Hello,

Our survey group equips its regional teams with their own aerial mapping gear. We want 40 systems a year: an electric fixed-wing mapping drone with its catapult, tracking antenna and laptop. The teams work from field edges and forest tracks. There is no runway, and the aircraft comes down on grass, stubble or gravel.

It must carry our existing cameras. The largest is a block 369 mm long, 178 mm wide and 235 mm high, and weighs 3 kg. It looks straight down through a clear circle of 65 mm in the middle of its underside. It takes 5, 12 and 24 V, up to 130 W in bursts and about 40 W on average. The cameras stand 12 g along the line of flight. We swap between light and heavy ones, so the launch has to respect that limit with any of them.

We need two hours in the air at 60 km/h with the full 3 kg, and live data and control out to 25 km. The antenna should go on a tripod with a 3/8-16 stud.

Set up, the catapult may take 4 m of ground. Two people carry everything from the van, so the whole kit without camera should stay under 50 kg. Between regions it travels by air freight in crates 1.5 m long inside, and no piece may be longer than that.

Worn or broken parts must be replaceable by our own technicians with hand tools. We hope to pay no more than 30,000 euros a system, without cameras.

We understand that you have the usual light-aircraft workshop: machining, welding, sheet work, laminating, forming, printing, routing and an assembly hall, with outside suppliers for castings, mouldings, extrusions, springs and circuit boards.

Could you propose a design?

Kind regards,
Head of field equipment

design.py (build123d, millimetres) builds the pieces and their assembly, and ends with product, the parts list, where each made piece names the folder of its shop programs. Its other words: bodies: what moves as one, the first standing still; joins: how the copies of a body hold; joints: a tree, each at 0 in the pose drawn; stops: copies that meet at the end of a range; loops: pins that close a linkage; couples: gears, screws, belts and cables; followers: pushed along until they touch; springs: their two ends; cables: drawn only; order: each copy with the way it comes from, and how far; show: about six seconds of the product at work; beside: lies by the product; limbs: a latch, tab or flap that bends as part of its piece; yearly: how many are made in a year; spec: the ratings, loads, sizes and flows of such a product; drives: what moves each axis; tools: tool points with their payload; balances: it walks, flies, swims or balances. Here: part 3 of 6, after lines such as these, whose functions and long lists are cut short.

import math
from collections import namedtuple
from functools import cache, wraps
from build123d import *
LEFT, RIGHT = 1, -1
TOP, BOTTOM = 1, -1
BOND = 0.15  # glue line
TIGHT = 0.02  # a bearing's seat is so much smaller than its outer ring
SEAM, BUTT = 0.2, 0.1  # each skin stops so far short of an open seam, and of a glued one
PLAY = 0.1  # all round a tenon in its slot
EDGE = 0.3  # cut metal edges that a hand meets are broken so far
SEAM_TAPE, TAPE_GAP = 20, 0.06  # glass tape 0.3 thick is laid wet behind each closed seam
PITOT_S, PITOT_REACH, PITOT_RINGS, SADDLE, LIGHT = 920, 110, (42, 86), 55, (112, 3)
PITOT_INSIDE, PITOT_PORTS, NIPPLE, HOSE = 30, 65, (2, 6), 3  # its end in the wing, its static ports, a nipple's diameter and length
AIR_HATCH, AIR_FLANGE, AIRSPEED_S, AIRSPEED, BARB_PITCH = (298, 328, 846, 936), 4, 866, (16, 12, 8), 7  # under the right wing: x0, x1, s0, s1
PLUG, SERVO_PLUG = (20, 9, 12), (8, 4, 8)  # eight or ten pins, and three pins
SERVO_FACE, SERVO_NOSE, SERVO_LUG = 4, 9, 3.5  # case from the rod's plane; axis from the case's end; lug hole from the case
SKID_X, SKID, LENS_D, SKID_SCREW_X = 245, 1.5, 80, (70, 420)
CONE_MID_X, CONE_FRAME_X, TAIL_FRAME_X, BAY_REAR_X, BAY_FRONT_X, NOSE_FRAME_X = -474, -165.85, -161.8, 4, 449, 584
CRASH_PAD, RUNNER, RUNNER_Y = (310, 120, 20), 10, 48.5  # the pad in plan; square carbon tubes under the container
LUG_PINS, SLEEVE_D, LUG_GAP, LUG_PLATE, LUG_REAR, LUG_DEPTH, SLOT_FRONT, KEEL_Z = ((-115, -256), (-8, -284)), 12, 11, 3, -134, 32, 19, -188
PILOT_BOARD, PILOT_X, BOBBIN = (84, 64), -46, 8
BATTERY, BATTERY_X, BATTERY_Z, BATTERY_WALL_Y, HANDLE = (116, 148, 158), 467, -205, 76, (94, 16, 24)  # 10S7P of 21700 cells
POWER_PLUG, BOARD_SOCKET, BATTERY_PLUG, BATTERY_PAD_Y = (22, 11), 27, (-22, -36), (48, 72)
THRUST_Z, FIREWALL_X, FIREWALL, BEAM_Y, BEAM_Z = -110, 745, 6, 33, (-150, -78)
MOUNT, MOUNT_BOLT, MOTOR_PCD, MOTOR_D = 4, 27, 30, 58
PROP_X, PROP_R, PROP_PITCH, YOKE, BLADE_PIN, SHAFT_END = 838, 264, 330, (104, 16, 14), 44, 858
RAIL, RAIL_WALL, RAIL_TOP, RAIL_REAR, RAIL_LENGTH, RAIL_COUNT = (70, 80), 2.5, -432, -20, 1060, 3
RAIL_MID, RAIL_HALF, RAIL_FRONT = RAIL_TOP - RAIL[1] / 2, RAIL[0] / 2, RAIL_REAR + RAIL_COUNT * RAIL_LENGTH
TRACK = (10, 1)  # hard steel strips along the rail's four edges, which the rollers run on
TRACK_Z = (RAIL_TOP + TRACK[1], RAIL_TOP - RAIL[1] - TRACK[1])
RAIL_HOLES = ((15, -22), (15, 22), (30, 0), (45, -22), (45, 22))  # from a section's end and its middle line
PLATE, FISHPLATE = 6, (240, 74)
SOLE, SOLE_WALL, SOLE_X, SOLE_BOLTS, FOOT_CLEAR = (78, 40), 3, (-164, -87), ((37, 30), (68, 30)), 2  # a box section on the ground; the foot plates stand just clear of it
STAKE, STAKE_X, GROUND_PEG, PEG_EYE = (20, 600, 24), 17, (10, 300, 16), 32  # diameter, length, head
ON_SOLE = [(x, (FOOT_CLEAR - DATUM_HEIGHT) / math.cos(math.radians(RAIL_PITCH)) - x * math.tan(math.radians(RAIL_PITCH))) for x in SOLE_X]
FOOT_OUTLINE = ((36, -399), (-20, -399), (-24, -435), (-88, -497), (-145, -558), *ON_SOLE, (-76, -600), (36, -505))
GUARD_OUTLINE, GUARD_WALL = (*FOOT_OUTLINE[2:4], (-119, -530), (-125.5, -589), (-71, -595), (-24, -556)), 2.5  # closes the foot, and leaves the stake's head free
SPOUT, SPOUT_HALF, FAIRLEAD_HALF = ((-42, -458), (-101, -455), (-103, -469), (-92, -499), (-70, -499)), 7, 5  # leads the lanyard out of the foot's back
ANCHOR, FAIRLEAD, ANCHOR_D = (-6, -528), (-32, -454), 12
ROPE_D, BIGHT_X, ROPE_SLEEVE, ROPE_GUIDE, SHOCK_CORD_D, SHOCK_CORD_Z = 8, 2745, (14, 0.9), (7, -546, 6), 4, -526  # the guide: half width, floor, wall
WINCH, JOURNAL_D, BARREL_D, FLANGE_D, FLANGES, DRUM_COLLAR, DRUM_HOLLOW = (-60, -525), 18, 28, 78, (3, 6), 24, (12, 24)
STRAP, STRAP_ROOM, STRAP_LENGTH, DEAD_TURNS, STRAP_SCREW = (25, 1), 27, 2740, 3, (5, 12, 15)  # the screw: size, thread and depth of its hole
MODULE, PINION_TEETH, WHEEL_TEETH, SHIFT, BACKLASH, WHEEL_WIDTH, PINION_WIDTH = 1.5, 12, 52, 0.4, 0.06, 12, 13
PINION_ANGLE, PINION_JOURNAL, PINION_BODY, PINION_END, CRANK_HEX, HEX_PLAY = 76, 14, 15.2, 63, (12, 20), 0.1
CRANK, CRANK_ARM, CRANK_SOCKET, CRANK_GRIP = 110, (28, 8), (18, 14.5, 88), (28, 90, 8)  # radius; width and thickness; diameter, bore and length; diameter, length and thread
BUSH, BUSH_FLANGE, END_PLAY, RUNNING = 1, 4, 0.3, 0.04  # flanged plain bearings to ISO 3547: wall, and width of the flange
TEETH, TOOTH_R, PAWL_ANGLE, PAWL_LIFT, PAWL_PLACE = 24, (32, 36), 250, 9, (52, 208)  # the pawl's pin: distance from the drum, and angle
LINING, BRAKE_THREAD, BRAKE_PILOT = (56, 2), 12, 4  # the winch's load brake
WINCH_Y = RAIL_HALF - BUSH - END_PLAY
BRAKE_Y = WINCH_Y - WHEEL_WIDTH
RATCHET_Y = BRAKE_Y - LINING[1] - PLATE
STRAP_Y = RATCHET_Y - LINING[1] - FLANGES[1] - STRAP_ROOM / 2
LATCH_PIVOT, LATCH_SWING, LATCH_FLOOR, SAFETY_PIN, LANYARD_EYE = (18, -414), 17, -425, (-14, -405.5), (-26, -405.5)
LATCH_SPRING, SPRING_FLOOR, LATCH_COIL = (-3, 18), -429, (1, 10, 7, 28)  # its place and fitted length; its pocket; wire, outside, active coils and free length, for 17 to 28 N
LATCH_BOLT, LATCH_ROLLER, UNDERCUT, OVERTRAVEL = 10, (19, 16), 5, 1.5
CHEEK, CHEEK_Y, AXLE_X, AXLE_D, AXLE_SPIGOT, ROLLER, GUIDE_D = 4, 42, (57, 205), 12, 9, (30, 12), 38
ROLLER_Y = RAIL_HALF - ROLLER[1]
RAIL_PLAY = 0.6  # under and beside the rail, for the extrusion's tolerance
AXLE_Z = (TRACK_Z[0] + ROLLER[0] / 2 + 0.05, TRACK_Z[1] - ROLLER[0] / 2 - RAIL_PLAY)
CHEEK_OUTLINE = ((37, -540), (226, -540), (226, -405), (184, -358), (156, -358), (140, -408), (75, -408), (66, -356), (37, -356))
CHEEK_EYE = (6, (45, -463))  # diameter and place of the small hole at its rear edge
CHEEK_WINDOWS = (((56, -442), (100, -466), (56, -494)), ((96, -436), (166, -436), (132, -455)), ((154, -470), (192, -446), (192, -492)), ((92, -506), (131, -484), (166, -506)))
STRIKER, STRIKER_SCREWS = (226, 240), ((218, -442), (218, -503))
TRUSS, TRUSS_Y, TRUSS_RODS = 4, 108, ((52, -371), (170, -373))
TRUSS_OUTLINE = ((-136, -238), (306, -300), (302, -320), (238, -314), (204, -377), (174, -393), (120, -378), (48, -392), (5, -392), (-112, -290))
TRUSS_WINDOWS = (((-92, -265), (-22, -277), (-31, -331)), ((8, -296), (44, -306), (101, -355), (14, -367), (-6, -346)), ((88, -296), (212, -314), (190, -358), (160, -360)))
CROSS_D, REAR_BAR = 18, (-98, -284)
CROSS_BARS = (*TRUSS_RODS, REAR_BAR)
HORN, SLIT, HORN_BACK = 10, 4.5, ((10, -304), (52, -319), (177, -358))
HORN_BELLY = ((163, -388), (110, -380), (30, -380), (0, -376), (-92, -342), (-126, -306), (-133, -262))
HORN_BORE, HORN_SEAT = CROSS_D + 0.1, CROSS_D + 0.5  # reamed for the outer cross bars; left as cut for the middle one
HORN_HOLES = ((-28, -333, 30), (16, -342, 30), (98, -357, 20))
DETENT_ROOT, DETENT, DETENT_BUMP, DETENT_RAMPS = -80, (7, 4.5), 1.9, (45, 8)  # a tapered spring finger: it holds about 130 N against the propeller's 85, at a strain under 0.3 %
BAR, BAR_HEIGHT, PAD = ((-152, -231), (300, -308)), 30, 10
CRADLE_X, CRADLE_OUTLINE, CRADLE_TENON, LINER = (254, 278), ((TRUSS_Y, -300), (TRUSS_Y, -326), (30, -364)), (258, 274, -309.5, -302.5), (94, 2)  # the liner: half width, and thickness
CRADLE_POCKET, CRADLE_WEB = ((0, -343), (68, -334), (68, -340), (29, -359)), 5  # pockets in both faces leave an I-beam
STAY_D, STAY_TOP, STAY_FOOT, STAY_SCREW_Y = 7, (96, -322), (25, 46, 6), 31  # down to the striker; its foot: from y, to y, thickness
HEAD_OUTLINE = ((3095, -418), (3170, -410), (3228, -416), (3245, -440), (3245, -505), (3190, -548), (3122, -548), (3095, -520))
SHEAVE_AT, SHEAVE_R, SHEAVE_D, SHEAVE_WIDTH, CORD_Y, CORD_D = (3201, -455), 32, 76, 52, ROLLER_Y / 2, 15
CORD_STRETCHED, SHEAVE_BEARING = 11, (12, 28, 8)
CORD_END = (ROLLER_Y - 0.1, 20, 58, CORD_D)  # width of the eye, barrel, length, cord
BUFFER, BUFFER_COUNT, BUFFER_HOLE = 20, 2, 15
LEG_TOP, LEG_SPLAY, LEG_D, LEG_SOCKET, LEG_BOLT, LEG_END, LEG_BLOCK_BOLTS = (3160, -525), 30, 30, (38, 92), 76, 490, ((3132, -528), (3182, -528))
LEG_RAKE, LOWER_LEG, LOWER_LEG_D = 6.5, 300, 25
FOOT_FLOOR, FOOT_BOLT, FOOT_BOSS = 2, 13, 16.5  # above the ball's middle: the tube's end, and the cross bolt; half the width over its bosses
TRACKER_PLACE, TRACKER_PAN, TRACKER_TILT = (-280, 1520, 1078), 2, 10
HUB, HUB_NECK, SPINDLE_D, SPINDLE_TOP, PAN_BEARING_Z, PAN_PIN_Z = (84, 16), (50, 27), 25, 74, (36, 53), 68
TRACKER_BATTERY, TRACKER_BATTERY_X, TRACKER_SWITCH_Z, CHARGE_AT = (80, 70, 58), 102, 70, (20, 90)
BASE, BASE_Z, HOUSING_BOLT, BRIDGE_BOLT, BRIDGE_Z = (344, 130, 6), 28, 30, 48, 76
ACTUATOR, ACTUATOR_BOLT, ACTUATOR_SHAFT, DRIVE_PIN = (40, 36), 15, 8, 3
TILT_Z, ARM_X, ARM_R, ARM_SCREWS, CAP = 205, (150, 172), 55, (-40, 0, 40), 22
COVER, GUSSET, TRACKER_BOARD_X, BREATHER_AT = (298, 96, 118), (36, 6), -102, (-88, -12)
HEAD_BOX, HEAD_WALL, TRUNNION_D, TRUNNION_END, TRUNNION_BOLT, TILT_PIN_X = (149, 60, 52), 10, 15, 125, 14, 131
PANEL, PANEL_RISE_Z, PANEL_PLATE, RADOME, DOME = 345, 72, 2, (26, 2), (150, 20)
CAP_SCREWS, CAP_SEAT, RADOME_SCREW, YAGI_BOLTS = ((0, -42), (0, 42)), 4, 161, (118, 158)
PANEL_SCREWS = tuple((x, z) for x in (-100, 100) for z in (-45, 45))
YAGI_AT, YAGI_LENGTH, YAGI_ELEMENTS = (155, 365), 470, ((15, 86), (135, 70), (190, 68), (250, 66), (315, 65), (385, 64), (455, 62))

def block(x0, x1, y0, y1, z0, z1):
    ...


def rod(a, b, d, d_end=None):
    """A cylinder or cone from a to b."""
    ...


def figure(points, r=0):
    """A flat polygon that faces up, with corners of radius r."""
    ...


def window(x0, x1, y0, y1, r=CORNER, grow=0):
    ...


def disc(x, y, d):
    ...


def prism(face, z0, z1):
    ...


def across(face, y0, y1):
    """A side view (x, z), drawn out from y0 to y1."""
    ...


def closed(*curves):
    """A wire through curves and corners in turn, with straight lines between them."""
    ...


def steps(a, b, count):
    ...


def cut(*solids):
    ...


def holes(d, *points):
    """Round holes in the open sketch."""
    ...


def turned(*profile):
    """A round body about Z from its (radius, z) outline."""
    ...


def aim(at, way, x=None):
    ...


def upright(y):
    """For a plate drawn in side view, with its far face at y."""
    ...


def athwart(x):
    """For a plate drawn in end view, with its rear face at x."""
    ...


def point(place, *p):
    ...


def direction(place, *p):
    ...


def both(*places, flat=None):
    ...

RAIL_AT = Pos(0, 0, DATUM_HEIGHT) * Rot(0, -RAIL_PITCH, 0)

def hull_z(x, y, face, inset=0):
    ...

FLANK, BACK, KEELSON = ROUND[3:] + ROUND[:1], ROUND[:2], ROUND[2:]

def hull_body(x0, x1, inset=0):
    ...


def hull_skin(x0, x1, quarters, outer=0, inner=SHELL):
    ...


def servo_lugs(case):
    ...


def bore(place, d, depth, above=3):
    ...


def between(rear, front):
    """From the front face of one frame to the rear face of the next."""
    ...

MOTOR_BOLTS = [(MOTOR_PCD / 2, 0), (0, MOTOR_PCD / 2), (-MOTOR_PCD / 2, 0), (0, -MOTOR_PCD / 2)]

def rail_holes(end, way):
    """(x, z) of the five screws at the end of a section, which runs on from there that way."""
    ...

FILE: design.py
RAIL_JOINTS = [RAIL_REAR + k * RAIL_LENGTH for k in range(1, RAIL_COUNT)]
JOINT_SCREWS = [p for x in RAIL_JOINTS for way in (-1, 1) for p in rail_holes(x, way)]
END_SCREWS = rail_holes(RAIL_REAR, 1) + rail_holes(RAIL_FRONT, -1)
AXLES = [(x, z) for z in AXLE_Z for x in AXLE_X]
LEG_AT = Pos(LEG_TOP[0], 12, LEG_TOP[1]) * Rot(0, -LEG_RAKE, 0) * Rot(180 + LEG_SPLAY, 0, 0)  # z runs down the left leg
SOLE_AT = RAIL_AT.inverse() * Pos(point(RAIL_AT, ON_SOLE[0][0], 0, ON_SOLE[0][1]).X, 0, 0)
SOLE_SCREWS = [(p.X, p.Z) for p in (point(SOLE_AT, x, 0, z) for x, z in SOLE_BOLTS)]
LEG_LENGTH = (17 - (RAIL_AT * LEG_AT).position.Z) / direction(RAIL_AT * LEG_AT, 0, 0, 1).Z  # to the middle of the ball foot


def round_drum(r, angle):
    """In side view."""
    return WINCH[0] + r * math.cos(math.radians(angle)), WINCH[1] + r * math.sin(math.radians(angle))


PINION = round_drum(MODULE * (PINION_TEETH + WHEEL_TEETH) / 2, PINION_ANGLE)
PAWL_PIVOT = round_drum(*PAWL_PLACE)
WINCH_SEATS = ((WINCH, JOURNAL_D + 2 * BUSH), (PINION, PINION_JOURNAL + 2 * BUSH))
FOOT_PINS = (ANCHOR, FAIRLEAD, PAWL_PIVOT)
OUTSIDE_RAIL = RAIL_HALF + PLATE


def lateral(x, y, z):
    """A place whose z points out to the left."""
    return aim((x, y, z), (0, 1, 0), (1, 0, 0))


@cache
def make_rail():
    with BuildPart() as rail:
        with BuildSketch(Plane.YZ):
            Rectangle(*RAIL)
            Rectangle(RAIL[0] - 2 * RAIL_WALL, RAIL[1] - 2 * RAIL_WALL, mode=Mode.SUBTRACT)
        extrude(amount=RAIL_LENGTH)
        cut(*[rod((x, -50, z - RAIL_MID), (x, 50, z - RAIL_MID), 6.6) for x, z in rail_holes(0, 1) + rail_holes(RAIL_LENGTH, -1)])
    return rail.part


@cache
def make_track():
    """Bonded on the rail over its side wall. The rollers' 1.7 kN would dent the bare aluminium."""
    with BuildPart() as track:
        with BuildSketch():
            add(window(0, RAIL_LENGTH, -TRACK[0] / 2, TRACK[0] / 2, 0))
        extrude(amount=TRACK[1])
    return track.part


@cache
def make_fishplate():
    """Inside the rail, across a joint; tapped M6."""
    with BuildPart() as plate:
        with BuildSketch():
            add(window(-FISHPLATE[0] / 2, FISHPLATE[0] / 2, -FISHPLATE[1] / 2, FISHPLATE[1] / 2, 8))
            holes(6, *[(way * dx, dz) for way in (-1, 1) for dx, dz in RAIL_HOLES])
            holes(44, (-85, 0), (85, 0))
        extrude(amount=PLATE)
    return plate.part


@cache
def make_nut_plate():
    """Inside each end of the rail; tapped M6."""
    with BuildPart() as plate:
        with BuildSketch():
            add(window(-28, 28, -FISHPLATE[1] / 2, FISHPLATE[1] / 2, 4))
            holes(6, *[(dx - RAIL_HOLES[2][0], dz) for dx, dz in RAIL_HOLES])
        extrude(amount=PLATE)
    return plate.part


@cache
def make_foot_plate():
    with BuildPart() as plate:
        with BuildSketch():
            add(figure(FOOT_OUTLINE, 4))
            holes(6.6, *rail_holes(RAIL_REAR, 1), *SOLE_SCREWS, *FOOT_PINS)
            holes(LATCH_BOLT + 0.2, LATCH_PIVOT)
            holes(5.3, SAFETY_PIN)
            for centre, d in WINCH_SEATS:
                holes(d, centre)
        extrude(amount=PLATE)
    return plate.part

@cache
def make_foot_guard():
    """Between the foot plates, on the pins of fairlead and pawl. It covers gears, ratchet and strap from above, behind and below."""
    half, wall, (x, z) = RAIL_HALF - PLAY, GUARD_WALL, PAWL_PIVOT
    rooms = [(*WINCH, 2 * gear_radii(WHEEL_TEETH, -SHIFT)[2] + 3), (*PINION, 2 * gear_radii(PINION_TEETH, SHIFT)[2] + 3)]
    mouth, level = GUARD_OUTLINE[0][0] - wall - 0.5, FAIRLEAD[1] - 11
    with BuildPart() as guard:
        with BuildSketch(Plane.XZ):
            add([figure(GUARD_OUTLINE), *[disc(a, b, d + 2 * wall) for a, b, d in rooms]])
        extrude(amount=half, both=True)
        add(across(figure(SPOUT, 3), -SPOUT_HALF, SPOUT_HALF))
        inside = Face(figure(GUARD_OUTLINE).outer_wire().offset_2d(-wall))
        cut(*[across(room, -RAIL_HALF, RAIL_HALF) for room in (inside, *[disc(*room) for room in rooms], window(mouth, 0, -600, -400, 0))])
        add([across(disc(*FAIRLEAD, ANCHOR_D + 7), -half, half), *[across(lug, -half, RATCHET_Y - 0.2) for lug in (disc(x, z, ANCHOR_D + 6), window(GUARD_OUTLINE[2][0] - 1, x, z - 3, z + 3, 0))]])
        cut(*[across(disc(*pin, ANCHOR_D + 0.3), -RAIL_HALF, RAIL_HALF) for pin in (FAIRLEAD, PAWL_PIVOT)])
        cut(block(FAIRLEAD[0] - 13, 0, -FAIRLEAD_HALF - 0.3, FAIRLEAD_HALF + 0.3, level - 4, -400), rod((-120, 0, level + 2), (FAIRLEAD[0], 0, level), 8))
        cut(rod((-76, 0, -600), (-76, 0, -585), 6))  # drain
    return guard.part


@cache
def make_sole():
    """Bolted between the foot plates; the stake goes through both its walls."""
    length, high = SOLE
    with BuildPart() as sole:
        with BuildSketch(Plane.YZ):
            add(window(-RAIL_HALF, RAIL_HALF, 0, high, 0))
            add(window(-RAIL_HALF, RAIL_HALF, 0, high, 0, -SOLE_WALL), mode=Mode.SUBTRACT)
        extrude(amount=length)
        cut(rod((STAKE_X, 0, -1), (STAKE_X, 0, high + 1), STAKE[0] + 0.5), *[rod((x, -50, z), (x, 50, z), 6.6) for x, z in SOLE_BOLTS])
    return sole.part


@cache
def make_cross_pin(d, length):
    """A round bar, tapped M6 at both ends: the arresting rope's anchor, the pivots of pawl and fairlead, the cradle's cross bars."""
    with BuildPart() as pin:
        Cylinder(d / 2, length)
        chamfer(edges().filter_by(GeomType.CIRCLE), 0.5)
        cut(*[tapped((0, 0, way * length / 2), (0, 0, -way), 6, 14, 18) for way in (-1, 1)])
    return pin.part


def tapped(at, way, d, thread, deep):
    """A blind tapped hole with its drill's point."""
    core = d - {3: 0.5, 4: 0.7, 5: 0.8, 6: 1, 10: 1.5}[d]
    return turned((0, -1), (d / 2, -1), (d / 2, thread), (core / 2, thread), (core / 2, deep), (0, deep + core * 0.3)).moved(aim(at, way))


@cache
def make_latch_block():
    """Guides the latch, seats its spring, and is the carriage's rear stop."""
    with BuildPart() as part:
        add(block(RAIL_REAR + 2, AXLE_X[0] - ROLLER[0] / 2 - OVERTRAVEL - 0.05, -RAIL_HALF, RAIL_HALF, RAIL_TOP, FOOT_OUTLINE[0][1] - 1))
        cut(*[block(-30, 60, side * (RAIL_HALF - TRACK[0] - 0.5), side * 40, RAIL_MID, TRACK_Z[0] + 0.3) for side in (LEFT, RIGHT)])
        cut(block(-30, 60, -PLATE / 2 - 0.3, PLATE / 2 + 0.3, LATCH_FLOOR, -390), rod((LATCH_SPRING[0], 0, SPRING_FLOOR), (LATCH_SPRING[0], 0, -390), LATCH_COIL[1] + 1))
        cut(*[rod((x, -40, z), (x, 40, z), d) for (x, z), d in ((LATCH_PIVOT, LATCH_BOLT + 0.3), (SAFETY_PIN, 5.4))])
    return part.part


@cache
def make_latch():
    """Its hook lies over a needle roller on the carriage's rear axle, undercut so that the load draws it shut. About 150 N on the lanyard pull its tail down.
    With the carriage away it stands on its toe, so that the returning roller meets the ramp and lifts it."""
    (px, pz), (sx, fitted), axle, r = LATCH_PIVOT, LATCH_SPRING, AXLE_X[0], LATCH_ROLLER[0] / 2
    seat, over, tip, swing, lean = SPRING_FLOOR + fitted, AXLE_Z[0] + r + 0.3, AXLE_Z[0] - 3, math.radians(LATCH_SWING), math.radians(UNDERCUT)
    face = lambda z: (axle + (r + 0.1) / math.cos(lean) + (z - AXLE_Z[0]) * math.tan(lean), z)
    heel = pz + (LATCH_FLOOR - pz) * math.cos(swing) + (px - RAIL_REAR - 2) * math.sin(swing)  # meets the block's floor when open
    with BuildPart() as latch:
        with BuildSketch():
            add(figure([(-35, heel), (sx - 6.5, heel), (sx - 6.5, seat), (sx - 2, seat), (sx - 2, seat - 3), (sx + 2, seat - 3), (sx + 2, seat), (px - 6, seat), (px + 8, pz - 5),
                        (px + 13, LATCH_FLOOR), (px + 20, LATCH_FLOOR), (axle - 14, over), face(over), face(tip), (axle + r + 4, tip), (axle + r + 20, over + 1), (axle + r + 4, over + 9), (-35, over + 9)]))
            add(disc(px, pz, 20))
            holes(LATCH_BOLT + 0.2, LATCH_PIVOT)
            holes(5.3, SAFETY_PIN)
            holes(7, LANYARD_EYE)
        extrude(amount=PLATE)
    return latch.part


@cache
def make_drum():
    """Winds the cords' strap in. The load screws its threaded end into the winch wheel, which clamps the ratchet wheel between two linings"""
    r, rim, barrel, screw, end = (JOURNAL_D - RUNNING) / 2, FLANGE_D / 2, BARREL_D / 2, BRAKE_THREAD / 2, OUTSIDE_RAIL
    right, left, seat = STRAP_Y - STRAP_ROOM / 2, STRAP_Y + STRAP_ROOM / 2, BRAKE_Y + BRAKE_PILOT
    with BuildPart() as drum:
        add(turned((0, -end), (r - 0.5, -end), (r, 0.5 - end), (r, -WINCH_Y), (DRUM_COLLAR / 2, -WINCH_Y), (DRUM_COLLAR / 2, right - FLANGES[0]), (rim, right - FLANGES[0]), (rim, right), (barrel, right),
                   (barrel, left), (rim, left), (rim, left + FLANGES[1]), (r, left + FLANGES[1]), (r, seat), (screw - 1.2, seat), (screw - 1.2, seat + 3), (screw, seat + 3), (screw, end - 1), (screw - 1, end), (0, end)))
        cut(tapped((barrel, 0, STRAP_Y), (-1, 0, 0), *STRAP_SCREW))  # for the strap's eyelet
        cut(turned((0, -end), (DRUM_HOLLOW[0] / 2, -end), (DRUM_HOLLOW[0] / 2, DRUM_HOLLOW[1] - end), (0, DRUM_HOLLOW[1] + 0.3 * DRUM_HOLLOW[0] - end)))
    return drum.part


def gear_radii(teeth, shift):
    """Of root, pitch circle and tip."""
    return [MODULE * (teeth / 2 + depth) for depth in (shift - 1.25, 0, shift + 1)]


def gear_face(teeth, shift):
    """Involute teeth of 20 degrees; the first lies on x."""
    (root, pitch, tip), pressure = gear_radii(teeth, shift), math.radians(20)
    base, involute = pitch * math.cos(pressure), lambda a: math.tan(a) - a
    thick = MODULE * (math.pi / 2 + 2 * shift * math.tan(pressure)) - BACKLASH
    half = lambda r: thick / (2 * pitch) + involute(pressure) - involute(math.acos(min(1, base / r)))
    at = lambda r, angle: (r * math.cos(angle), r * math.sin(angle), 0)
    radii, curves = steps(max(root, base), tip, 5), []
    for middle in steps(0, 2 * math.pi, teeth + 1)[:-1]:
        rising, falling = ([at(r, middle + way * half(r)) for r in radii[::-way]] for way in (-1, 1))
        gap = [at(root, middle + a) for a in steps(half(root), 2 * math.pi / teeth - half(root), 3)]
        curves += [Edge.make_spline(rising), Edge.make_three_point_arc(rising[-1], at(tip, middle), falling[0]), Edge.make_spline(falling), Edge.make_three_point_arc(*gap)]
    return Face(closed(*curves))


@cache
def make_winch_wheel():
    """It is also the load brake's nut. Cranked back, it eases the linings and the drum follows only as far as it is turned, with the pawl still in"""
    r, end = (JOURNAL_D - RUNNING) / 2, OUTSIDE_RAIL
    with BuildPart() as wheel:
        with BuildSketch(Plane.XY.offset(BRAKE_Y)):
            add(gear_face(WHEEL_TEETH, -SHIFT))
        extrude(amount=WHEEL_WIDTH)
        add(turned((0, BRAKE_Y), (r, BRAKE_Y), (r, end - 0.5), (r - 0.5, end), (0, end)))
        cut(rod((0, 0, 0), (0, 0, BRAKE_Y + BRAKE_PILOT + 1), JOURNAL_D), rod((0, 0, 0), (0, 0, end + 1), BRAKE_THREAD))
    return wheel.part


@cache
def make_pinion():
    """Cut on its shaft, whose hexagon takes the crank outside the left foot plate"""
    r, body, (flats, long) = (PINION_JOURNAL - RUNNING) / 2, PINION_BODY / 2, CRANK_HEX
    with BuildPart() as pinion:
        add(turned((0, -OUTSIDE_RAIL), (r - 0.5, -OUTSIDE_RAIL), (r, 0.5 - OUTSIDE_RAIL), (r, -WINCH_Y), (body, -WINCH_Y), (body, WINCH_Y - 1), (r, WINCH_Y - 1), (r, PINION_END - 1), (r - 1, PINION_END), (0, PINION_END)))
        with BuildSketch(Plane.XY.offset(WINCH_Y)):
            add(gear_face(PINION_TEETH, SHIFT))
        extrude(amount=-PINION_WIDTH)
        with BuildSketch(Plane.XY.offset(PINION_END)):
            Circle(PINION_JOURNAL)
            RegularPolygon((flats - HEX_PLAY) / 2, 6, major_radius=False, mode=Mode.SUBTRACT)
        extrude(amount=-long, mode=Mode.SUBTRACT)
    return pinion.part


@cache
def make_crank_socket():
    """Slips onto the pinion's hexagon, and carries the crank's arm clear of the cradle. Zero is its outer end"""
    (d, bore_d, length), (flats, long) = CRANK_SOCKET, CRANK_HEX
    with BuildPart() as socket:
        add(turned((0, 0), (d / 2, 0), (d / 2, -length), (0, -length)))
        cut(turned((0, 1), (bore_d / 2, 1), (bore_d / 2, long - length + 0.3 * bore_d), (0, long - length)))
        with BuildSketch():
            RegularPolygon((flats + HEX_PLAY) / 2, 6, major_radius=False)
        extrude(amount=-length, mode=Mode.SUBTRACT)
    return socket.part


@cache
def make_crank_arm():
    """Arc-welded round the socket"""
    width, thick = CRANK_ARM
    with BuildPart() as arm:
        with BuildSketch():
            with Locations((CRANK / 2, 0)):
                SlotCenterToCenter(CRANK, width)
                SlotCenterToCenter(CRANK - 2 * width, width - 14, mode=Mode.SUBTRACT)
            holes(CRANK_SOCKET[0] + 0.3, (0, 0))
            holes(CRANK_GRIP[2], (CRANK, 0))
        extrude(amount=thick)
    return arm.part


PAWL_BACK = ((PAWL_PIVOT[0] - 2, PAWL_PIVOT[1] - 10), round_drum(TOOTH_R[1] + 6, PAWL_ANGLE - 0.15))


@cache
def make_ratchet():
    with BuildPart() as wheel:
        with BuildSketch():
            add(figure([round_drum(r, PAWL_ANGLE + 360 * k / TEETH) for k in range(TEETH) for r in TOOTH_R]))
            holes(JOURNAL_D + 0.2, WINCH)
        extrude(amount=PLATE)
    return wheel.part


@cache
def make_pawl():
    """Its spring keeps it in, and the load draws it deeper. It is never lifted by hand."""
    root, tip = TOOTH_R
    with BuildPart() as pawl:
        with BuildSketch():
            add(figure([round_drum(root + 0.1, PAWL_ANGLE - 0.15), round_drum(tip + 0.05, PAWL_ANGLE - 360 / TEETH), PAWL_PIVOT, *PAWL_BACK]))
            add(disc(*PAWL_PIVOT, 21))
            holes(ANCHOR_D + 0.2, PAWL_PIVOT)
        extrude(amount=PLATE)
    return pawl.part


@cache
def make_cheek():
    with BuildPart() as cheek:
        with BuildSketch():
            add(figure(CHEEK_OUTLINE, 5))
            add([figure(points, 3) for points in CHEEK_WINDOWS], mode=Mode.SUBTRACT)
            holes(AXLE_SPIGOT, *AXLES)
            holes(4, *STRIKER_SCREWS)
            holes(*CHEEK_EYE)
            holes(CROSS_D + 0.2, *TRUSS_RODS)
        extrude(amount=CHEEK)
    return cheek.part


@cache
def make_axle():
    """Carries a track roller at each end. Its spigots sit in reamed holes of the cheeks, and the M6 screws only draw these to its shoulders."""
    r, spigot, end = AXLE_D / 2, (AXLE_SPIGOT - 0.03) / 2, CHEEK_Y + CHEEK - 0.3
    half = [(r, CHEEK_Y - 0.3), (r - 0.3, CHEEK_Y), (spigot, CHEEK_Y), (spigot, end - 0.3), (spigot - 0.3, end), (0, end)]
    with BuildPart() as axle:
        add(turned(*[(x, -z) for x, z in half[::-1]], *half))
        cut(*[tapped((0, 0, way * end), (0, 0, -way), 6, 12, 15) for way in (-1, 1)])
    return axle.part


@cache
def make_guide_washer():
    """Between roller and cheek; its rim runs along the rail's side."""
    high, bore_r = CHEEK_Y - RAIL_HALF, AXLE_D / 2 + 0.05
    with BuildPart() as washer:
        add(turned((bore_r, 0), (8, 0), (8, RAIL_PLAY), (GUIDE_D / 2, RAIL_PLAY), (GUIDE_D / 2, high), (bore_r, high)))
    return washer.part


COLLAR_TOP = AXLE_Z[0] + CORD_END[1] / 2 + 10
STAY_SCREWS = [(sum(STRIKER) / 2, side * STAY_SCREW_Y) for side in (LEFT, RIGHT)]


def rail_collar(half, play):
    """The open sketch becomes a ring round the rail, with a way for the cords and their ends."""
    add(window(-half, half, CHEEK_OUTLINE[0][1], COLLAR_TOP, 8))
    add([window(-RAIL_HALF - play, RAIL_HALF + play, TRACK_Z[1] - min(play, 2), TRACK_Z[0] + min(play, 2), 0), window(-ROLLER_Y - 1, ROLLER_Y + 1, RAIL_TOP - 9, COLLAR_TOP - 8, 6)], mode=Mode.SUBTRACT)


@cache
def make_striker():
    """The carriage's front frame, which meets the buffer. A slot under the rail guides both strands of the arresting rope."""
    out, (half, floor, wall) = CHEEK_Y + CHEEK, ROPE_GUIDE
    with BuildPart() as part:
        with BuildSketch(Plane.YZ.offset(STRIKER[0])):
            rail_collar(out + 4, 5)
            add(window(-half, half, floor, AXLE_Z[1], 4, wall))
            add(window(-half, half, floor, RAIL_MID, 4), mode=Mode.SUBTRACT)
        extrude(amount=STRIKER[1] - STRIKER[0])
        ear = window(STRIKER_SCREWS[0][0] - 6, STRIKER[0] + 5, AXLE_Z[1] - 3, AXLE_Z[0] + 9)
        add([across(ear, side * out, side * (out + 4)) for side in (LEFT, RIGHT)])
        cut(*[rod((x, -60, z), (x, 60, z), 4.5) for x, z in STRIKER_SCREWS], *[bore(Pos(x, y, COLLAR_TOP), 3.4, 12) for x, y in STAY_SCREWS])
    return part.part


@cache
def make_buffer():
    with BuildPart() as buffer:
        with BuildSketch():
            rail_collar(CHEEK_Y + CHEEK + 4, 0.1)
            holes(BUFFER_HOLE, (0, SHOCK_CORD_Z))  # the shock cord is knotted behind a washer
        extrude(amount=BUFFER)
    return buffer.part


@cache
def make_truss():
    with BuildPart() as truss:
        with BuildSketch():
            add(figure(TRUSS_OUTLINE, 6))
            add([figure(points, 4) for points in TRUSS_WINDOWS], mode=Mode.SUBTRACT)
            holes(6.6, *CROSS_BARS)
            add(window(*CRADLE_TENON, 0, PLAY), mode=Mode.SUBTRACT)
        extrude(amount=TRUSS)
    return truss.part


DETENT_TOP = LUG_PINS[1][1] - SLEEVE_D / 2 - 0.3


def detent_crest():
    """The top of the bump, whose steep ramp lies against the front sleeve."""
    (x, z), r, ramp = LUG_PINS[1], SLEEVE_D / 2 + 0.05, math.radians(DETENT_RAMPS[0])
    top = z - SLEEVE_D / 2 + DETENT_BUMP
    return x + r * math.sin(ramp) + (top - z + r * math.cos(ramp)) / math.tan(ramp), top


@cache
def make_launch_horn():
    """In side view. It reaches into the belly's slot: the rear sleeve lies in its heel, and the front one under its hook, behind the bump of the spring finger.
    Both are open forward, so the aircraft flies on when the carriage stops"""
    ((px, pz), (hx, hz)), r, (cx, cz), (steep, gentle) = LUG_PINS, SLEEVE_D / 2 + 0.05, detent_crest(), [math.tan(math.radians(a)) for a in DETENT_RAMPS]
    (sx, sz), eye = TRUSS_RODS
    rear, crest, under, tip = HORN_BELLY[-1][0], pz - r - 2, DETENT_TOP - DETENT[0], cx + 1 + (cz - DETENT_TOP) / gentle
    heel = [(rear, pz + 3), (px - r, pz + 3), (px - r, pz - r), (px + 11, pz - r), (px + 23, crest)]
    hook = [(hx + 2, crest), (hx + 10, crest - 6), (hx + 10, hz + r + 2.5), (hx + 5, hz + r + 0.1), (hx - r - 0.5, hz + r + 0.1), (hx - r - 0.5, DETENT_TOP + SLIT)]
    finger = [(cx - (cz - DETENT_TOP) / steep, DETENT_TOP), (cx, cz), (cx + 1, cz), (tip, DETENT_TOP), (tip, DETENT_TOP - DETENT[1])]
    slit_end = lambda top, low: Edge.make_three_point_arc((DETENT_ROOT, top, 0), (DETENT_ROOT - (top - low) / 2, (top + low) / 2, 0), (DETENT_ROOT, low, 0))
    with BuildPart() as horn:
        with BuildSketch():
            add([Face(closed(*HORN_BELLY[::-1], *HORN_BACK[::-1], slit_end(under, under - SLIT).reversed(), *finger[::-1], slit_end(DETENT_TOP + SLIT, DETENT_TOP).reversed(), *hook[::-1], *heel[::-1])), disc(*eye, CROSS_D + 16)])
            holes(HORN_BORE, eye, REAR_BAR)
            with Locations((sx, sz + HORN_BORE / 2 - HORN_SEAT)):
                SlotOverall(2 * HORN_SEAT, HORN_SEAT, rotation=90, mode=Mode.SUBTRACT)  # open below, to clear the latch
            for x, z, d in HORN_HOLES:
                holes(d, (x, z))
        extrude(amount=HORN)
    return horn.part


@cache
def make_cradle_bar():
    """The black bumper along the top of a truss."""
    (x0, z0), (x1, z1) = BAR
    with BuildPart() as bar:
        with BuildSketch():
            add(figure([(x0, z0), (x0 + 22, z0 + 2), (x1 + 2, z1 + BAR_HEIGHT / 2), (x1 - 2, z1 - BAR_HEIGHT / 2), (x0 + 130, z0 - 42), (x0 + 24, z0 - 16)]))
            add(disc(x1, z1, BAR_HEIGHT + 0.5))
        extrude(amount=PLATE)
    return bar.part


@cache
def make_cradle_saddle():
    """Carries the aircraft's weight on a felt liner, which follows the skid. It is tenoned into both trusses and stayed down to the striker."""
    (x0, x1), (inner, outer, thick), (x, _) = CRADLE_X, STAY_FOOT, STAY_SCREWS[0]
    with BuildPart() as saddle:
        with BuildSketch(Plane.YZ.offset(x0)):
            add(figure([*CRADLE_OUTLINE, *[(-y, z) for y, z in CRADLE_OUTLINE[::-1]]]))
        extrude(amount=x1 - x0)
        pocket = figure([*CRADLE_POCKET, *[(-y, z) for y, z in CRADLE_POCKET[:0:-1]]], 1.5)
        cut(*[prism(pocket, -(x1 - x0 - CRADLE_WEB) / 2, (x1 - x0 - CRADLE_WEB) / 2).moved(athwart(face)) for face in CRADLE_X])
        cut(hull_body(x0 - 9, x1 + 9, -SKID - BOND - LINER[1] - TAPE_GAP))
        for side in (LEFT, RIGHT):
            add(across(window(*CRADLE_TENON, 0), side * (TRUSS_Y - 1), side * (TRUSS_Y + TRUSS - PLAY)))
            add(block(*STRIKER, side * inner, side * outer, COLLAR_TOP, COLLAR_TOP + thick))
            add(rod((x, side * (outer - STAY_D + 1), COLLAR_TOP + thick / 2), ((x0 + x1) / 2, side * STAY_TOP[0], STAY_TOP[1]), STAY_D))
        cut(*[bore(Pos(x, y, COLLAR_TOP + thick), 4.5, thick + 1) for x, y in STAY_SCREWS])
    return saddle.part


@cache
def make_saddle_liner():
    half, thick = LINER
    with BuildPart() as liner:
        add(hull_skin(CRADLE_X[0] - 9, CRADLE_X[1] + 9, KEELSON[1:], -SKID - BOND - thick, -SKID - BOND))
        add(block(*CRADLE_X, -half, half, -360, -300), mode=Mode.INTERSECT)
    return liner.part


@cache
def make_cradle_pad():
    """A foam fender inside a truss, cut to the skid's line"""
    xs = steps(10, CRADLE_X[0] - 4, 9)
    with BuildPart() as pad:
        with BuildSketch():
            add(figure([(x, hull_z(x, TRUSS_Y - PAD + 1, BOTTOM, -SKID - BOND)) for x in xs] + [(xs[-1], -315), (xs[0], -292)]))
        extrude(amount=PAD)
    return pad.part


@cache
def make_tube(d, wall, length):
    with BuildPart() as tube:
        with BuildSketch():
            Circle(d / 2)
            Circle(d / 2 - wall, mode=Mode.SUBTRACT)
        extrude(amount=length)
    return tube.part


@cache
def make_head_plate():
    with BuildPart() as plate:
        with BuildSketch():
            add(figure(HEAD_OUTLINE, 6))
            holes(6.6, *rail_holes(RAIL_FRONT, -1), *LEG_BLOCK_BOLTS)
            holes(6.6, SHEAVE_AT)
        extrude(amount=PLATE)
    return plate.part


@cache
def make_sheave():
    """Turns the cords back into the rail; a 6001 bearing sits in each end."""
    half, seat, deep = SHEAVE_WIDTH / 2, (SHEAVE_BEARING[1] - TIGHT) / 2, SHEAVE_BEARING[2]
    with BuildPart() as sheave:
        add(turned((seat, -half), (SHEAVE_D / 2, -half), (SHEAVE_D / 2, half), (seat, half), (seat, half - deep), (12, half - deep), (12, deep - half), (seat, deep - half)))
        for y in (-CORD_Y, CORD_Y):
            with BuildSketch(Plane.XZ):
                with Locations((SHEAVE_R + 10, y)):
                    SlotCenterToCenter(20, CORD_D + 1)
            revolve(axis=Axis.Z, mode=Mode.SUBTRACT)
    return sheave.part


@cache
def make_sheave_axle():
    shoulder, r = SHEAVE_WIDTH / 2 - SHEAVE_BEARING[2], SHEAVE_BEARING[0] / 2
    with BuildPart() as axle:
        add(turned((0, -RAIL_HALF), (r - 0.3, -RAIL_HALF), (r, 0.3 - RAIL_HALF), (r, -shoulder), (r + 2, -shoulder), (r + 2, shoulder), (r, shoulder), (r, RAIL_HALF - 0.3), (r - 0.3, RAIL_HALF), (0, RAIL_HALF)))
        cut(*[tapped((0, 0, way * RAIL_HALF), (0, 0, -way), 6, 12, 15) for way in (-1, 1)])
    return axle.part


@cache
def make_leg_block():
    """Between the head plates, with a socket for each leg."""
    (x0, z), (x1, _) = LEG_BLOCK_BOLTS
    legs = both(LEG_AT)
    along = lambda place, a, b, d: rod(point(place, 0, 0, a), point(place, 0, 0, b), d)
    with BuildPart() as part:
        add([along(place, 10, LEG_SOCKET[1], LEG_D + 8) for place in legs])
        cut(*[block(x0 - 30, x1 + 30, side * RAIL_HALF, side * 90, HEAD_OUTLINE[5][1] - 0.5, -400) for side in (LEFT, RIGHT)])
        add(block(x0 - 9, x1 + 8, -RAIL_HALF, RAIL_HALF, HEAD_OUTLINE[5][1], TRACK_Z[1] - 0.1))
        cut(*[along(place, LEG_SOCKET[0], 200, LEG_D + 0.3) for place in legs], *[rod((x, -50, z), (x, 50, z), 6.6) for x in (x0, x1)])
        cut(*[rod(point(place, -30, 0, LEG_BOLT), point(place, 30, 0, LEG_BOLT), 6.6) for place in legs])
    return part.part


@cache
def make_leg():
    with BuildPart() as leg:
        add(make_tube(LEG_D, 2, LEG_END - LEG_SOCKET[0]))
        cut(rod((-30, 0, LEG_BOLT - LEG_SOCKET[0]), (30, 0, LEG_BOLT - LEG_SOCKET[0]), 6.6))
    return leg.part


@cache
def make_lower_leg():
    with BuildPart() as leg:
        add(make_tube(LOWER_LEG_D, 2, LOWER_LEG))
        cut(across(disc(0, LOWER_LEG + FOOT_FLOOR - FOOT_BOLT, 4.5), -20, 20))
    return leg.part


@cache
def make_leg_foot():
    """A ball, cross-bolted to the lower leg's end. A peg through its eye runs on into the ground along the splayed leg"""
    with BuildPart() as foot:
        Sphere(17)
        add([rod((0, 0, -24), (0, 0, 0), 31), across(disc(0, -FOOT_BOLT, 11), -FOOT_BOSS, FOOT_BOSS)])
        with BuildSketch(Plane.XY.offset(-24)):
            with Locations((PEG_EYE / 2, 0)):
                SlotCenterToCenter(PEG_EYE, 2 * GROUND_PEG[0])
            holes(GROUND_PEG[0] + 0.6, (PEG_EYE, 0))
        extrude(amount=14)
        cut(rod((0, 0, -30), (0, 0, -FOOT_FLOOR), LOWER_LEG_D + 0.2), across(disc(0, -FOOT_BOLT, 4.5), -20, 20))
    return foot.part


@cache
def make_leg_tie():
    half = point(LEG_AT, 0, 0, LEG_BOLT).Y
    with BuildPart() as tie:
        with BuildSketch():
            SlotCenterToCenter(2 * half, 16)
            holes(6.6, (-half, 0), (half, 0))
        extrude(amount=CHEEK)
    return tie.part


# ======== Tracking antenna
TRIPOD_AT = Pos(*TRACKER_PLACE)
YOKE_AT = TRIPOD_AT * Rot(0, 0, TRACKER_PAN)
DISH_AT = YOKE_AT * Pos(0, 0, TILT_Z) * Rot(-TRACKER_TILT, 0, 0)
PANEL_AT = DISH_AT * Pos(0, 0, PANEL_RISE_Z) * upright(-HEAD_BOX[1])
BASE_TOP = BASE_Z + BASE[2]
HOUSING_SCREWS = [(HOUSING_BOLT * math.cos(a), HOUSING_BOLT * math.sin(a)) for a in (math.radians(30 + 120 * k) for k in range(3))]
BRIDGE_SCREWS = [(side * BRIDGE_BOLT, y) for side in (-1, 1) for y in (-12, 12)]
ARM_FEET = [(side * sum(ARM_X) / 2, y) for side in (-1, 1) for y in ARM_SCREWS]
COVER_SCREWS = [(x, side * (COVER[1] / 2 - 6)) for x in (-80, 80) for side in (-1, 1)]
ACTUATOR_SCREWS = [(a * ACTUATOR_BOLT, b * ACTUATOR_BOLT) for a, b in ((-1, -1), (1, 1))]
RADOME_SCREWS = [(RADOME_SCREW, 0), (0, RADOME_SCREW), (-RADOME_SCREW, 0), (0, -RADOME_SCREW)]
TRUNNION_SCREWS = [(0, -TRUNNION_BOLT), (0, TRUNNION_BOLT)]


@cache
def make_pan_hub():
    """Screws onto the tripod's 3/8-16 stud, and is the pan axis's fixed spindle."""
    r, low, high = SPINDLE_D / 2, PAN_BEARING_Z[0], PAN_BEARING_Z[1] + 7
    with BuildPart() as hub:
        add(turned((0, 0), (HUB[0] / 2, 0), (HUB[0] / 2, HUB[1]), (HUB_NECK[0] / 2, HUB[1]), (HUB_NECK[0] / 2, HUB_NECK[1]), (r + 1.5, HUB_NECK[1]),
                   (r + 1.5, low), (r, low), (r, high), (r - 0.55, high), (r - 0.55, high + 1.3), (r, high + 1.3), (r, SPINDLE_TOP - 0.5), (r - 0.5, SPINDLE_TOP), (0, SPINDLE_TOP)))
        rims = ((HUB[0], 0), HUB, HUB_NECK)
        chamfer([rim for rim in edges().filter_by(GeomType.CIRCLE) if (round(2 * rim.radius), round(rim.arc_center.Z)) in rims], EDGE)
        cut(turned((0, -1), (4.76, -1), (4.76, 12), (4, 12), (4, 17), (0, 19.4)), turned((0, 80), (4.03, 80), (4.03, SPINDLE_TOP - 16), (0, SPINDLE_TOP - 18.4)), rod((0, -20, PAN_PIN_Z), (0, 20, PAN_PIN_Z), DRIVE_PIN))
    return hub.part


@cache
def make_pan_housing():
    """Holds the two 6805 bearings."""
    (low, high), seat = PAN_BEARING_Z, (37 - TIGHT) / 2
    with BuildPart() as housing:
        add(turned((seat, BASE_TOP), (HOUSING_BOLT + 6, BASE_TOP), (HOUSING_BOLT + 6, BASE_TOP + 8), (23, BASE_TOP + 8), (23, high + 7), (seat, high + 7), (seat, high), (17, high), (17, low + 7), (seat, low + 7)))
        cut(*[rod((x, y, 0), (x, y, 50), 4) for x, y in HOUSING_SCREWS])
    return housing.part


@cache
def make_tracker_base():
    with BuildPart() as base:
        with BuildSketch():
            RectangleRounded(*BASE[:2], 8)
            holes(SPINDLE_D + 7, (0, 0))
            holes(12.2, BREATHER_AT)
            holes(4.5, *HOUSING_SCREWS, *BRIDGE_SCREWS, *ARM_FEET, *COVER_SCREWS)
            add([window(TRACKER_BATTERY_X - 14, TRACKER_BATTERY_X + 14, y - 3, y + 3, 2) for y in (-TRACKER_BATTERY[1] / 2 - 3, TRACKER_BATTERY[1] / 2 + 3)], mode=Mode.SUBTRACT)
        extrude(amount=BASE[2])
    return base.part


@cache
def make_pan_bridge():
    """Holds the pan actuator over the spindle."""
    with BuildPart() as bridge:
        add(block(-BRIDGE_BOLT - 7, BRIDGE_BOLT + 7, -20, 20, BASE_TOP, BRIDGE_Z + 4))
        cut(across(window(7 - BRIDGE_BOLT, BRIDGE_BOLT - 7, 0, BRIDGE_Z, 6), -30, 30), rod((0, 0, 0), (0, 0, 99), 12))
        cut(*[rod((x, y, 50), (x, y, 99), 3.4) for x, y in ACTUATOR_SCREWS], *[rod((x, y, 0), (x, y, BASE_TOP + 12), 3.4) for x, y in BRIDGE_SCREWS])
        cut(*[block(-BRIDGE_BOLT - 9, 9 - BRIDGE_BOLT, y, y + 16, BASE_TOP + 13.5, BASE_TOP + 30) for y in (-22, 6)])  # room for the board's plugs
    return bridge.part


@cache
def make_tracker_cover():
    """Over the pan drive, the controller and the battery."""
    x, y, top = COVER[0] / 2, COVER[1] / 2, COVER[2]
    with BuildPart() as cover:
        add(prism(window(-x, x, -y, y, 6), BASE_TOP, top))
        chamfer(edges().group_by(Axis.Z)[-1], 1.5)
        cut(prism(window(1.6 - x, x - 1.6, 1.6 - y, y - 1.6, 4.4), 0, top - 1.6))
        add([block(px - 6, px + 6, math.copysign(y - 1, py), math.copysign(y - 12, py), BASE_TOP, BASE_TOP + 16) for px, py in COVER_SCREWS])
        add([rod((px, 1 - y, BASE_TOP + 18), (px, -1 - y, BASE_TOP + 18), 7) for px in (-84, 0, 84)])
        cut(*[rod((px, py, 0), (px, py, BASE_TOP + 14), 3.4) for px, py in COVER_SCREWS], rod((-x - 2, 0, top - 22), (3 - x, 0, top - 22), 12), *[bore(lateral(px, y, pz), 12.2, 6) for px, pz in ((0, TRACKER_SWITCH_Z), CHARGE_AT)])
    return cover.part


@cache
def make_tracker_arm():
    """x is the tilt axis, pointing outward; the cable comes up its inside to the trunnion."""
    x0, x1 = ARM_X
    with BuildPart() as arm:
        with BuildSketch(Plane.YZ.offset(x0)):
            add([window(-ARM_R, ARM_R, BASE_TOP, TILT_Z, 0), disc(0, TILT_Z, 2 * ARM_R)])
            holes(TRUNNION_D + 0.2, (0, TILT_Z))
        extrude(amount=x1 - x0)
        gusset = figure([(x0 + 1, BASE_TOP), (x0 - GUSSET[0], BASE_TOP), (x0 - GUSSET[0], BASE_TOP + 2), (x0 + 1, BASE_TOP + GUSSET[0] + 3)])
        add([across(gusset, side * ARM_R, side * (ARM_R - GUSSET[1])) for side in (-1, 1)])
        cut(*[Solid.extrude(window(y - 17, y + 17, BASE_TOP + 22, TILT_Z - 45, 8).moved(athwart(x0 - 1)), (x1 - x0 - 1, 0, 0)) for y in (-29, 29)])
        cut(rod((x0 - 1, 0, COVER[2] - 22), (x0 + 14, 0, COVER[2] - 22), 12), block(x0 + 5, x0 + 15, -5, 5, COVER[2] - 22, TILT_Z - 26), block(x0 + 5, x1 + 1, -5, 5, TILT_Z - 44, TILT_Z - 26))
        cut(*[rod(((x0 + x1) / 2, y, 0), ((x0 + x1) / 2, y, BASE_TOP + 14), 3.4) for y in ARM_SCREWS], *[rod((x1 - 12, y, TILT_Z), (x1 + 1, y, TILT_Z), 3.4) for _, y in (*TRUNNION_SCREWS, *CAP_SCREWS)])
    return arm.part


@cache
def make_arm_cap():
    dome = lambda t: [(ARM_R - t, 0, 6), (ARM_R * 0.6 - t / 2, 0, CAP - 5.5 - t), (0, 0, CAP - t)]
    body = lambda t, *foot: Solid.revolve(Face(closed(*foot, Edge.make_three_point_arc(*dome(t)))), 360, Axis.Z)
    with BuildPart() as cap:
        add(body(0, (0, 0, 0), (ARM_R, 0, 0)))
        cut(body(2, (0, 0, -1), (ARM_R - 5, 0, -1), (ARM_R - 5, 0, 3)).cut(*[rod((x, y, -2), (x, y, CAP), 12) for x, y in CAP_SCREWS]).solid())
        cut(*[rod((x, y, z), (x, y, CAP), d) for x, y in CAP_SCREWS for z, d in ((-1, 4.5), (CAP_SEAT, 8.6))])
    return cap.part


@cache
def make_trunnion():
    """z points inward from the arm's outer face; hollow for the cable or the actuator's shaft."""
    r, end = TRUNNION_D / 2, ARM_X[1] - TRUNNION_END
    with BuildPart() as trunnion:
        add(turned((4.03, -4), (TRUNNION_BOLT + 6, -4), (TRUNNION_BOLT + 6, 0), (r, 0), (r, end - 0.5), (r - 0.5, end), (4.03, end)))
        cut(*[rod((x, y, -9), (x, y, 1), 4.5) for x, y in TRUNNION_SCREWS], rod((0, -20, ARM_X[1] - TILT_PIN_X), (0, 20, ARM_X[1] - TILT_PIN_X), DRIVE_PIN))
    return trunnion.part

@cache
def make_head_box():
    """Behind the panel: the tilt bearings are bonded into it, and it holds actuator and radio."""
    x, front, r = HEAD_BOX
    side = lambda t: Face(closed((-front - 9 * bool(t), t - r, 0), Edge.make_three_point_arc((0, t - r, 0), (r - t, 0, 0), (0, r - t, 0)), (-front - 9 * bool(t), r - t, 0)))
    slab = lambda t, x0, x1: Solid.extrude(side(t).moved(athwart(x0)), (x1 - x0, 0, 0))
    mount = TRUNNION_END - 2
    with BuildPart() as box:
        add(slab(0, -x, x))
        cut(slab(2, HEAD_WALL - x, mount - 4), slab(2, mount, x - HEAD_WALL))
        add([block(px - 6, px + 6, -front, 16 - front, math.copysign(r - 1, pz), math.copysign(r - 13, pz)) for px, pz in PANEL_SCREWS])
        cut(*[rod((px, -front - 1, pz), (px, 14 - front, pz), 3.4) for px, pz in PANEL_SCREWS], rod((-x - 1, 0, 0), (x + 1, 0, 0), 20))
        cut(*[rod((way * (x - 5), 0, 0), (way * (x + 1), 0, 0), 24.2) for way in (-1, 1)], *[rod((mount - 9, y, z), (mount + 1, y, z), 3.4) for y, z in ACTUATOR_SCREWS])
        cut(*[rod((x - HEAD_WALL - 1, y, z), (x + 1, y, z), 6.5) for y, z in ACTUATOR_SCREWS])  # for the driver
        cut(block(36, 44, -front - 1, 8 - front, r - 4, r + 1))  # for the Yagi's lead
    return box.part


@cache
def make_panel_plate():
    half = PANEL / 2 - RADOME[1] - 0.3
    with BuildPart() as plate:
        with BuildSketch():
            RectangleRounded(2 * half, 2 * half, 10)
            holes(4.5, *[(x, z - PANEL_RISE_Z) for x, z in PANEL_SCREWS])
            holes(4.5, *RADOME_SCREWS, *[(YAGI_AT[0], y) for y in YAGI_BOLTS])
            holes(14, (0, -PANEL_RISE_Z))
        extrude(amount=PANEL_PLATE)
    return plate.part


def radome_body(inset, below=0):
    high, (r, rise) = RADOME[0] - inset, DOME
    level = lambda z: window(-PANEL / 2, PANEL / 2, -PANEL / 2, PANEL / 2, 12, -inset - z * 0.06).outer_wire().moved(Pos(0, 0, z))
    tray = Solid.make_loft([level(-below), level(high)], ruled=True)
    tray = tray.fillet(8 - inset, tray.edges().group_by(Axis.Z)[-1])
    ball = (r * r + rise * rise) / (2 * rise)
    crown = Solid.make_sphere(ball - inset, Plane(origin=(0, 0, RADOME[0] + rise - ball)), angle1=math.degrees(math.asin((ball - rise - inset - 1) / (ball - inset))))
    return tray.fuse(crown).solid()


@cache
def make_radome():
    with BuildPart() as radome:
        add(radome_body(0, -BUTT))
        cut(radome_body(RADOME[1], 1))
    return radome.part


@cache
def make_radome_block():
    """Bonded inside the radome's rim, for a screw through the plate"""
    with BuildPart() as part:
        add(block(RADOME_SCREW - 6, PANEL / 2, -15, 15, PANEL_PLATE, PANEL_PLATE + 14))
        add(radome_body(RADOME[1] + BOND), mode=Mode.INTERSECT)
        cut(rod((RADOME_SCREW, 0, 0), (RADOME_SCREW, 0, 30), 3.4))
    return part.part


# ======== Bought parts
@cache
def make_screw(kind, d, length):
    """Its head bears at z = 0, and its shank points down."""
    head, high = {"cap": (1.5 * d + 1, d), "button": ({3: 5.7, 4: 7.6, 5: 9.5, 6: 10.5, 8: 14}.get(d), 0.55 * d), "tapping": (1.9 * d, 0.83 * d)}[kind]
    crown = [(head / 2, high * 0.9), (head * 0.45, high)] if kind == "cap" else [(head / 2, high * (0.15 if kind == "button" else 0.55)), (head * 0.4, high * 0.72), (head * 0.24, high)]
    tip = [(d * 0.1, -length), (d / 2, 0.8 * d - length)] if kind == "tapping" else [(d * 0.39, -length), (d / 2, 0.12 * d - length)]
    with BuildPart() as screw:
        add(turned((0, -length), *tip, (d / 2, 0), (head / 2, 0), *crown, (0, high)))
        with BuildSketch(Plane.XY.offset(high)):
            RegularPolygon(d * 0.33, 6)
        extrude(amount=-high * 0.5, mode=Mode.SUBTRACT)
    return screw.part


@cache
def make_nut(d):
    """ISO 10511; the smallest is ISO 4032, and has no collar."""
    flats, body, high = {2.5: (5, 2, None), 3: (5.5, 2.4, 4), 4: (7, 3.2, 5), 6: (10, 5.2, 7), 8: (13, 6.8, 9.2), 10: (16, 8.4, 11.4)}[d]
    with BuildPart() as nut:
        with BuildSketch():
            RegularPolygon(flats / 2, 6, major_radius=False)
        extrude(amount=body)
        if high:
            add(rod((0, 0, body), (0, 0, high), flats * 0.94, flats * 0.8))
        cut(rod((0, 0, -1), (0, 0, 20), d))
    return nut.part


@cache
def make_ring(bore_d, d, z0, z1, edge=0):
    """Inserts, bearings and their rings, pins and plain rods."""
    with BuildPart() as ring:
        add(turned((bore_d / 2, z0), (d / 2, z0), (d / 2, z1), (bore_d / 2, z1)))
        if edge:
            chamfer(edges().filter_by(GeomType.CIRCLE), edge)
    return ring.part


@cache
def make_servo_case(case):
    length, depth, thick = case
    (rear, y), (front, _) = servo_lugs(case)
    with BuildPart() as part:
        add(block(-SERVO_NOSE, length - SERVO_NOSE, -SERVO_FACE - depth, -SERVO_FACE, -thick / 2, thick / 2))
        chamfer(edges().filter_by(Axis.Y), 1)
        add(prism(window(rear - 2.5, front + 2.5, y - 4, y + 4, 2), -1, 1))
        cut(rod((0, -SERVO_FACE - 6.2, 0), (0, 0, 0), 6.1), *[rod((x, y, -2), (x, y, 2), 2.4) for x in (rear, front)])
    return part.part


@cache
def make_servo_output(arm):
    with BuildPart() as part:
        add([rod((0, -SERVO_FACE - 6, 0), (0, 0, 0), 6), rod((0, -2, 0), (0, 1, 0), 9), rod((0, -1, arm), (0, 1, arm), 5.6)])
        add(across(figure([(-3.5, 0), (3.5, 0), (2.5, arm), (-2.5, arm)]), -1, 1))
        cut(rod((0, -2, arm), (0, 2, arm), 2.06))
    return part.part


@cache
def make_clevis():
    """Its pin lies along y; M2.5 at the far end."""
    with BuildPart() as clevis:
        add([rod((-2.8, 0, 0), (10, 0, 0), 5.6), rod((10, 0, 0), (16, 0, 0), 5.6, 4)])
        cut(block(-4, 8.5, -1.15, 1.15, -4, 4), rod((0, -4, 0), (0, 4, 0), 2), rod((8, 0, 0), (17, 0, 0), 2.5))
    return clevis.part


@cache
def make_plug(male, size=PLUG):
    """The mating face is at z = 0."""
    x, y, long, wall = size[0] / 2, size[1] / 2, size[2], size[1] / 4.5
    key = figure([(wall - x, wall - y), (x - wall, wall - y), (x - 1.5 * wall, y - wall), (1.5 * wall - x, y - wall)])
    with BuildPart() as plug:
        if male:
            add([block(-x, x, -y, y, -long, -0.1), prism(key, -1, long / 2)])
        else:
            add(block(-x, x, -y, y, 0.1, long + 1))
            cut(prism(key, 0, long / 2 + 0.2))
    return plug.part


@cache
def make_power_plug(male, long=13):
    """XT90; the mating face is at z = 0."""
    x, y, key = POWER_PLUG[0] / 2, POWER_PLUG[1] / 2, figure([(-9, -4), (9, -4), (7.5, 4), (-7.5, 4)])
    with BuildPart() as plug:
        if male:
            add([block(-x, x, -y, y, -12, 0), prism(key, -1, 9)])
        else:
            add(block(-x, x, -y, y, 0, long))
            cut(prism(key, -1, 9.5))
    return plug.part


@cache
def make_case(x, y, z, r=2):
    """A bought unit in a plain case, standing on z = 0."""
    with BuildPart() as case:
        with BuildSketch():
            RectangleRounded(x, y, r)
        extrude(amount=z)
        chamfer(edges().group_by(Axis.Z)[-1], min(1, z / 4))
    return case.part


@cache
def make_battery():
    """With a handle to lift it out by."""
    (length, width, high), top = HANDLE, BATTERY[2]
    with BuildPart() as battery:
        add([make_case(*BATTERY, 6), across(window(-length / 2, length / 2, top - 20, top + high, 14), -width / 2, width / 2)])
        cut(across(window(4 - length / 2, length / 2 - 4, top - 20, top + high - 4, 10).intersect(window(-length, length, top, top + high, 0)).face(), -width, width))
    return battery.part


@cache
def make_runner():
    x0, x1 = between(BAY_REAR_X, BAY_FRONT_X)
    with BuildPart() as runner:
        with BuildSketch(Plane.YZ.offset(x0 + 0.5)):
            Rectangle(RUNNER, RUNNER)
            Rectangle(RUNNER - 2, RUNNER - 2, mode=Mode.SUBTRACT)
        extrude(amount=x1 - x0 - 1)
    return runner.part


@cache
def make_breather():
    with BuildPart() as vent:
        add(turned((0, -9), (6, -9), (6, 0), (13, 0), (13, 9), (10, 12), (0, 12)))
    return vent.part


@cache
def make_light():
    with BuildPart() as light:
        add([turned((0, 0), (1.9, 0), (1.9, 1), (1.5, 1), (1.5, 3.7), (1, 4.8), (0, 5.2)), block(-1.5, 1.5, -0.25, 0.25, -4, 0)])
    return light.part


@cache
def make_pitot():
    """The hole in its tip leads to the nipple at +x, and the static ports in its sides to the one at -x."""
    (d, long), end, off = NIPPLE, -PITOT_INSIDE, HOSE / 2
    with BuildPart() as pitot:
        rings = [p for z in PITOT_RINGS for p in ((3, z), (2.6, z), (2.6, z + 1.5), (3, z + 1.5))]
        add(turned((0, end), (3, end), *rings, (3, PITOT_REACH - 6), (2.4, PITOT_REACH - 2), (1.2, PITOT_REACH), (1.2, PITOT_REACH - 15), (0, PITOT_REACH - 15)))
        add([rod((x, 0, end + 1), (x, 0, end - long), d) for x in (off, -off)])
        cut(rod((off, 0, end - long), (off, 0, PITOT_REACH - 10), 1), rod((-off, 0, end - long), (-off, 0, PITOT_PORTS + 1), 1), rod((-off, -4, PITOT_PORTS), (-off, 4, PITOT_PORTS), 0.8))
    return pitot.part


@cache
def make_airspeed_sensor():
    """Its two barbs point along -y."""
    (d, long), (_, width, high) = NIPPLE, AIRSPEED
    with BuildPart() as sensor:
        add([make_case(*AIRSPEED), *[across(disc(side * BARB_PITCH / 2, high / 2, d), -width / 2 - long, 0) for side in (-1, 1)]])
        cut(*[across(disc(side * BARB_PITCH / 2, high / 2, 1), -width / 2 - long, -width / 4) for side in (-1, 1)])
    return sensor.part


@cache
def make_lamp():
    """So flat that the folded blades pass over it."""
    with BuildPart() as lamp:
        add(turned((0, -14), (6, -14), (6, 0), (10, 0), (9, 0.8), (0, 1)))
    return lamp.part


@cache
def make_switch():
    with BuildPart() as switch:
        add(turned((0, -18), (6, -18), (6, 0), (10, 0), (10, 1), (7, 2.6), (0, 3.2)))
    return switch.part


@cache
def make_bobbin():
    """A rubber mount: an M3 stud below, an M3 hole above."""
    with BuildPart() as bobbin:
        add(turned((0, -8), (1.5, -8), (1.5, 0), (3.7, 0), (3, BOBBIN / 2), (3.7, BOBBIN), (1.5, BOBBIN), (1.5, BOBBIN - 5.5), (0, BOBBIN - 5.5)))
    return bobbin.part


@cache
def make_strap(battery, tray):
    """Round a battery that stands on z = 0, and the tray under it."""
    half, top, low = battery[1] / 2, battery[2], -tray
    with BuildPart() as strap:
        with BuildSketch(Plane.YZ):
            add(window(-half - 1, half + 1, low - 1, top + 1, 1))
            add(window(-half, half, low, top, 0), mode=Mode.SUBTRACT)
        extrude(amount=12.5, both=True)
    return strap.part


@cache
def make_stator():
    """z is the shaft, zero on the mount."""
    with BuildPart() as stator:
        add(turned((4.05, 0), (24, 0), (26, 8), (12, 8), (12, 12), (24.5, 12), (24.5, 46), (12, 46), (12, 49.8), (4.05, 49.8)))
        cut(*[rod((x, y, -1), (x, y, 7.5), 4) for x, y in MOTOR_BOLTS])
    return stator.part


@cache
def make_rotor():
    """The bell with its shaft, a driving pin for the yoke, and an M8 end."""
    zero = FIREWALL_X + FIREWALL + MOUNT
    r, seat, end = MOTOR_D / 2, PROP_X - YOKE[2] / 2 - zero, SHAFT_END - zero
    with BuildPart() as rotor:
        add(turned((0, 1), (4, 1), (4, 50), (25.2, 50), (25.2, 9), (r, 9), (r, 52), (r - 5, 56), (11, 56), (11, seat), (4, seat), (4, end), (0, end)))
        add(rod((8, 0, seat - 1), (8, 0, seat + 5), 3))
        cut(rod((0, 0, end - 10), (0, 0, end + 1), 3), *[rod((x, y, 45), (x, y, 60), 8) for x, y in ((18 * math.cos(a), 18 * math.sin(a)) for a in steps(0, 2 * math.pi, 7)[1:])])
    return rotor.part
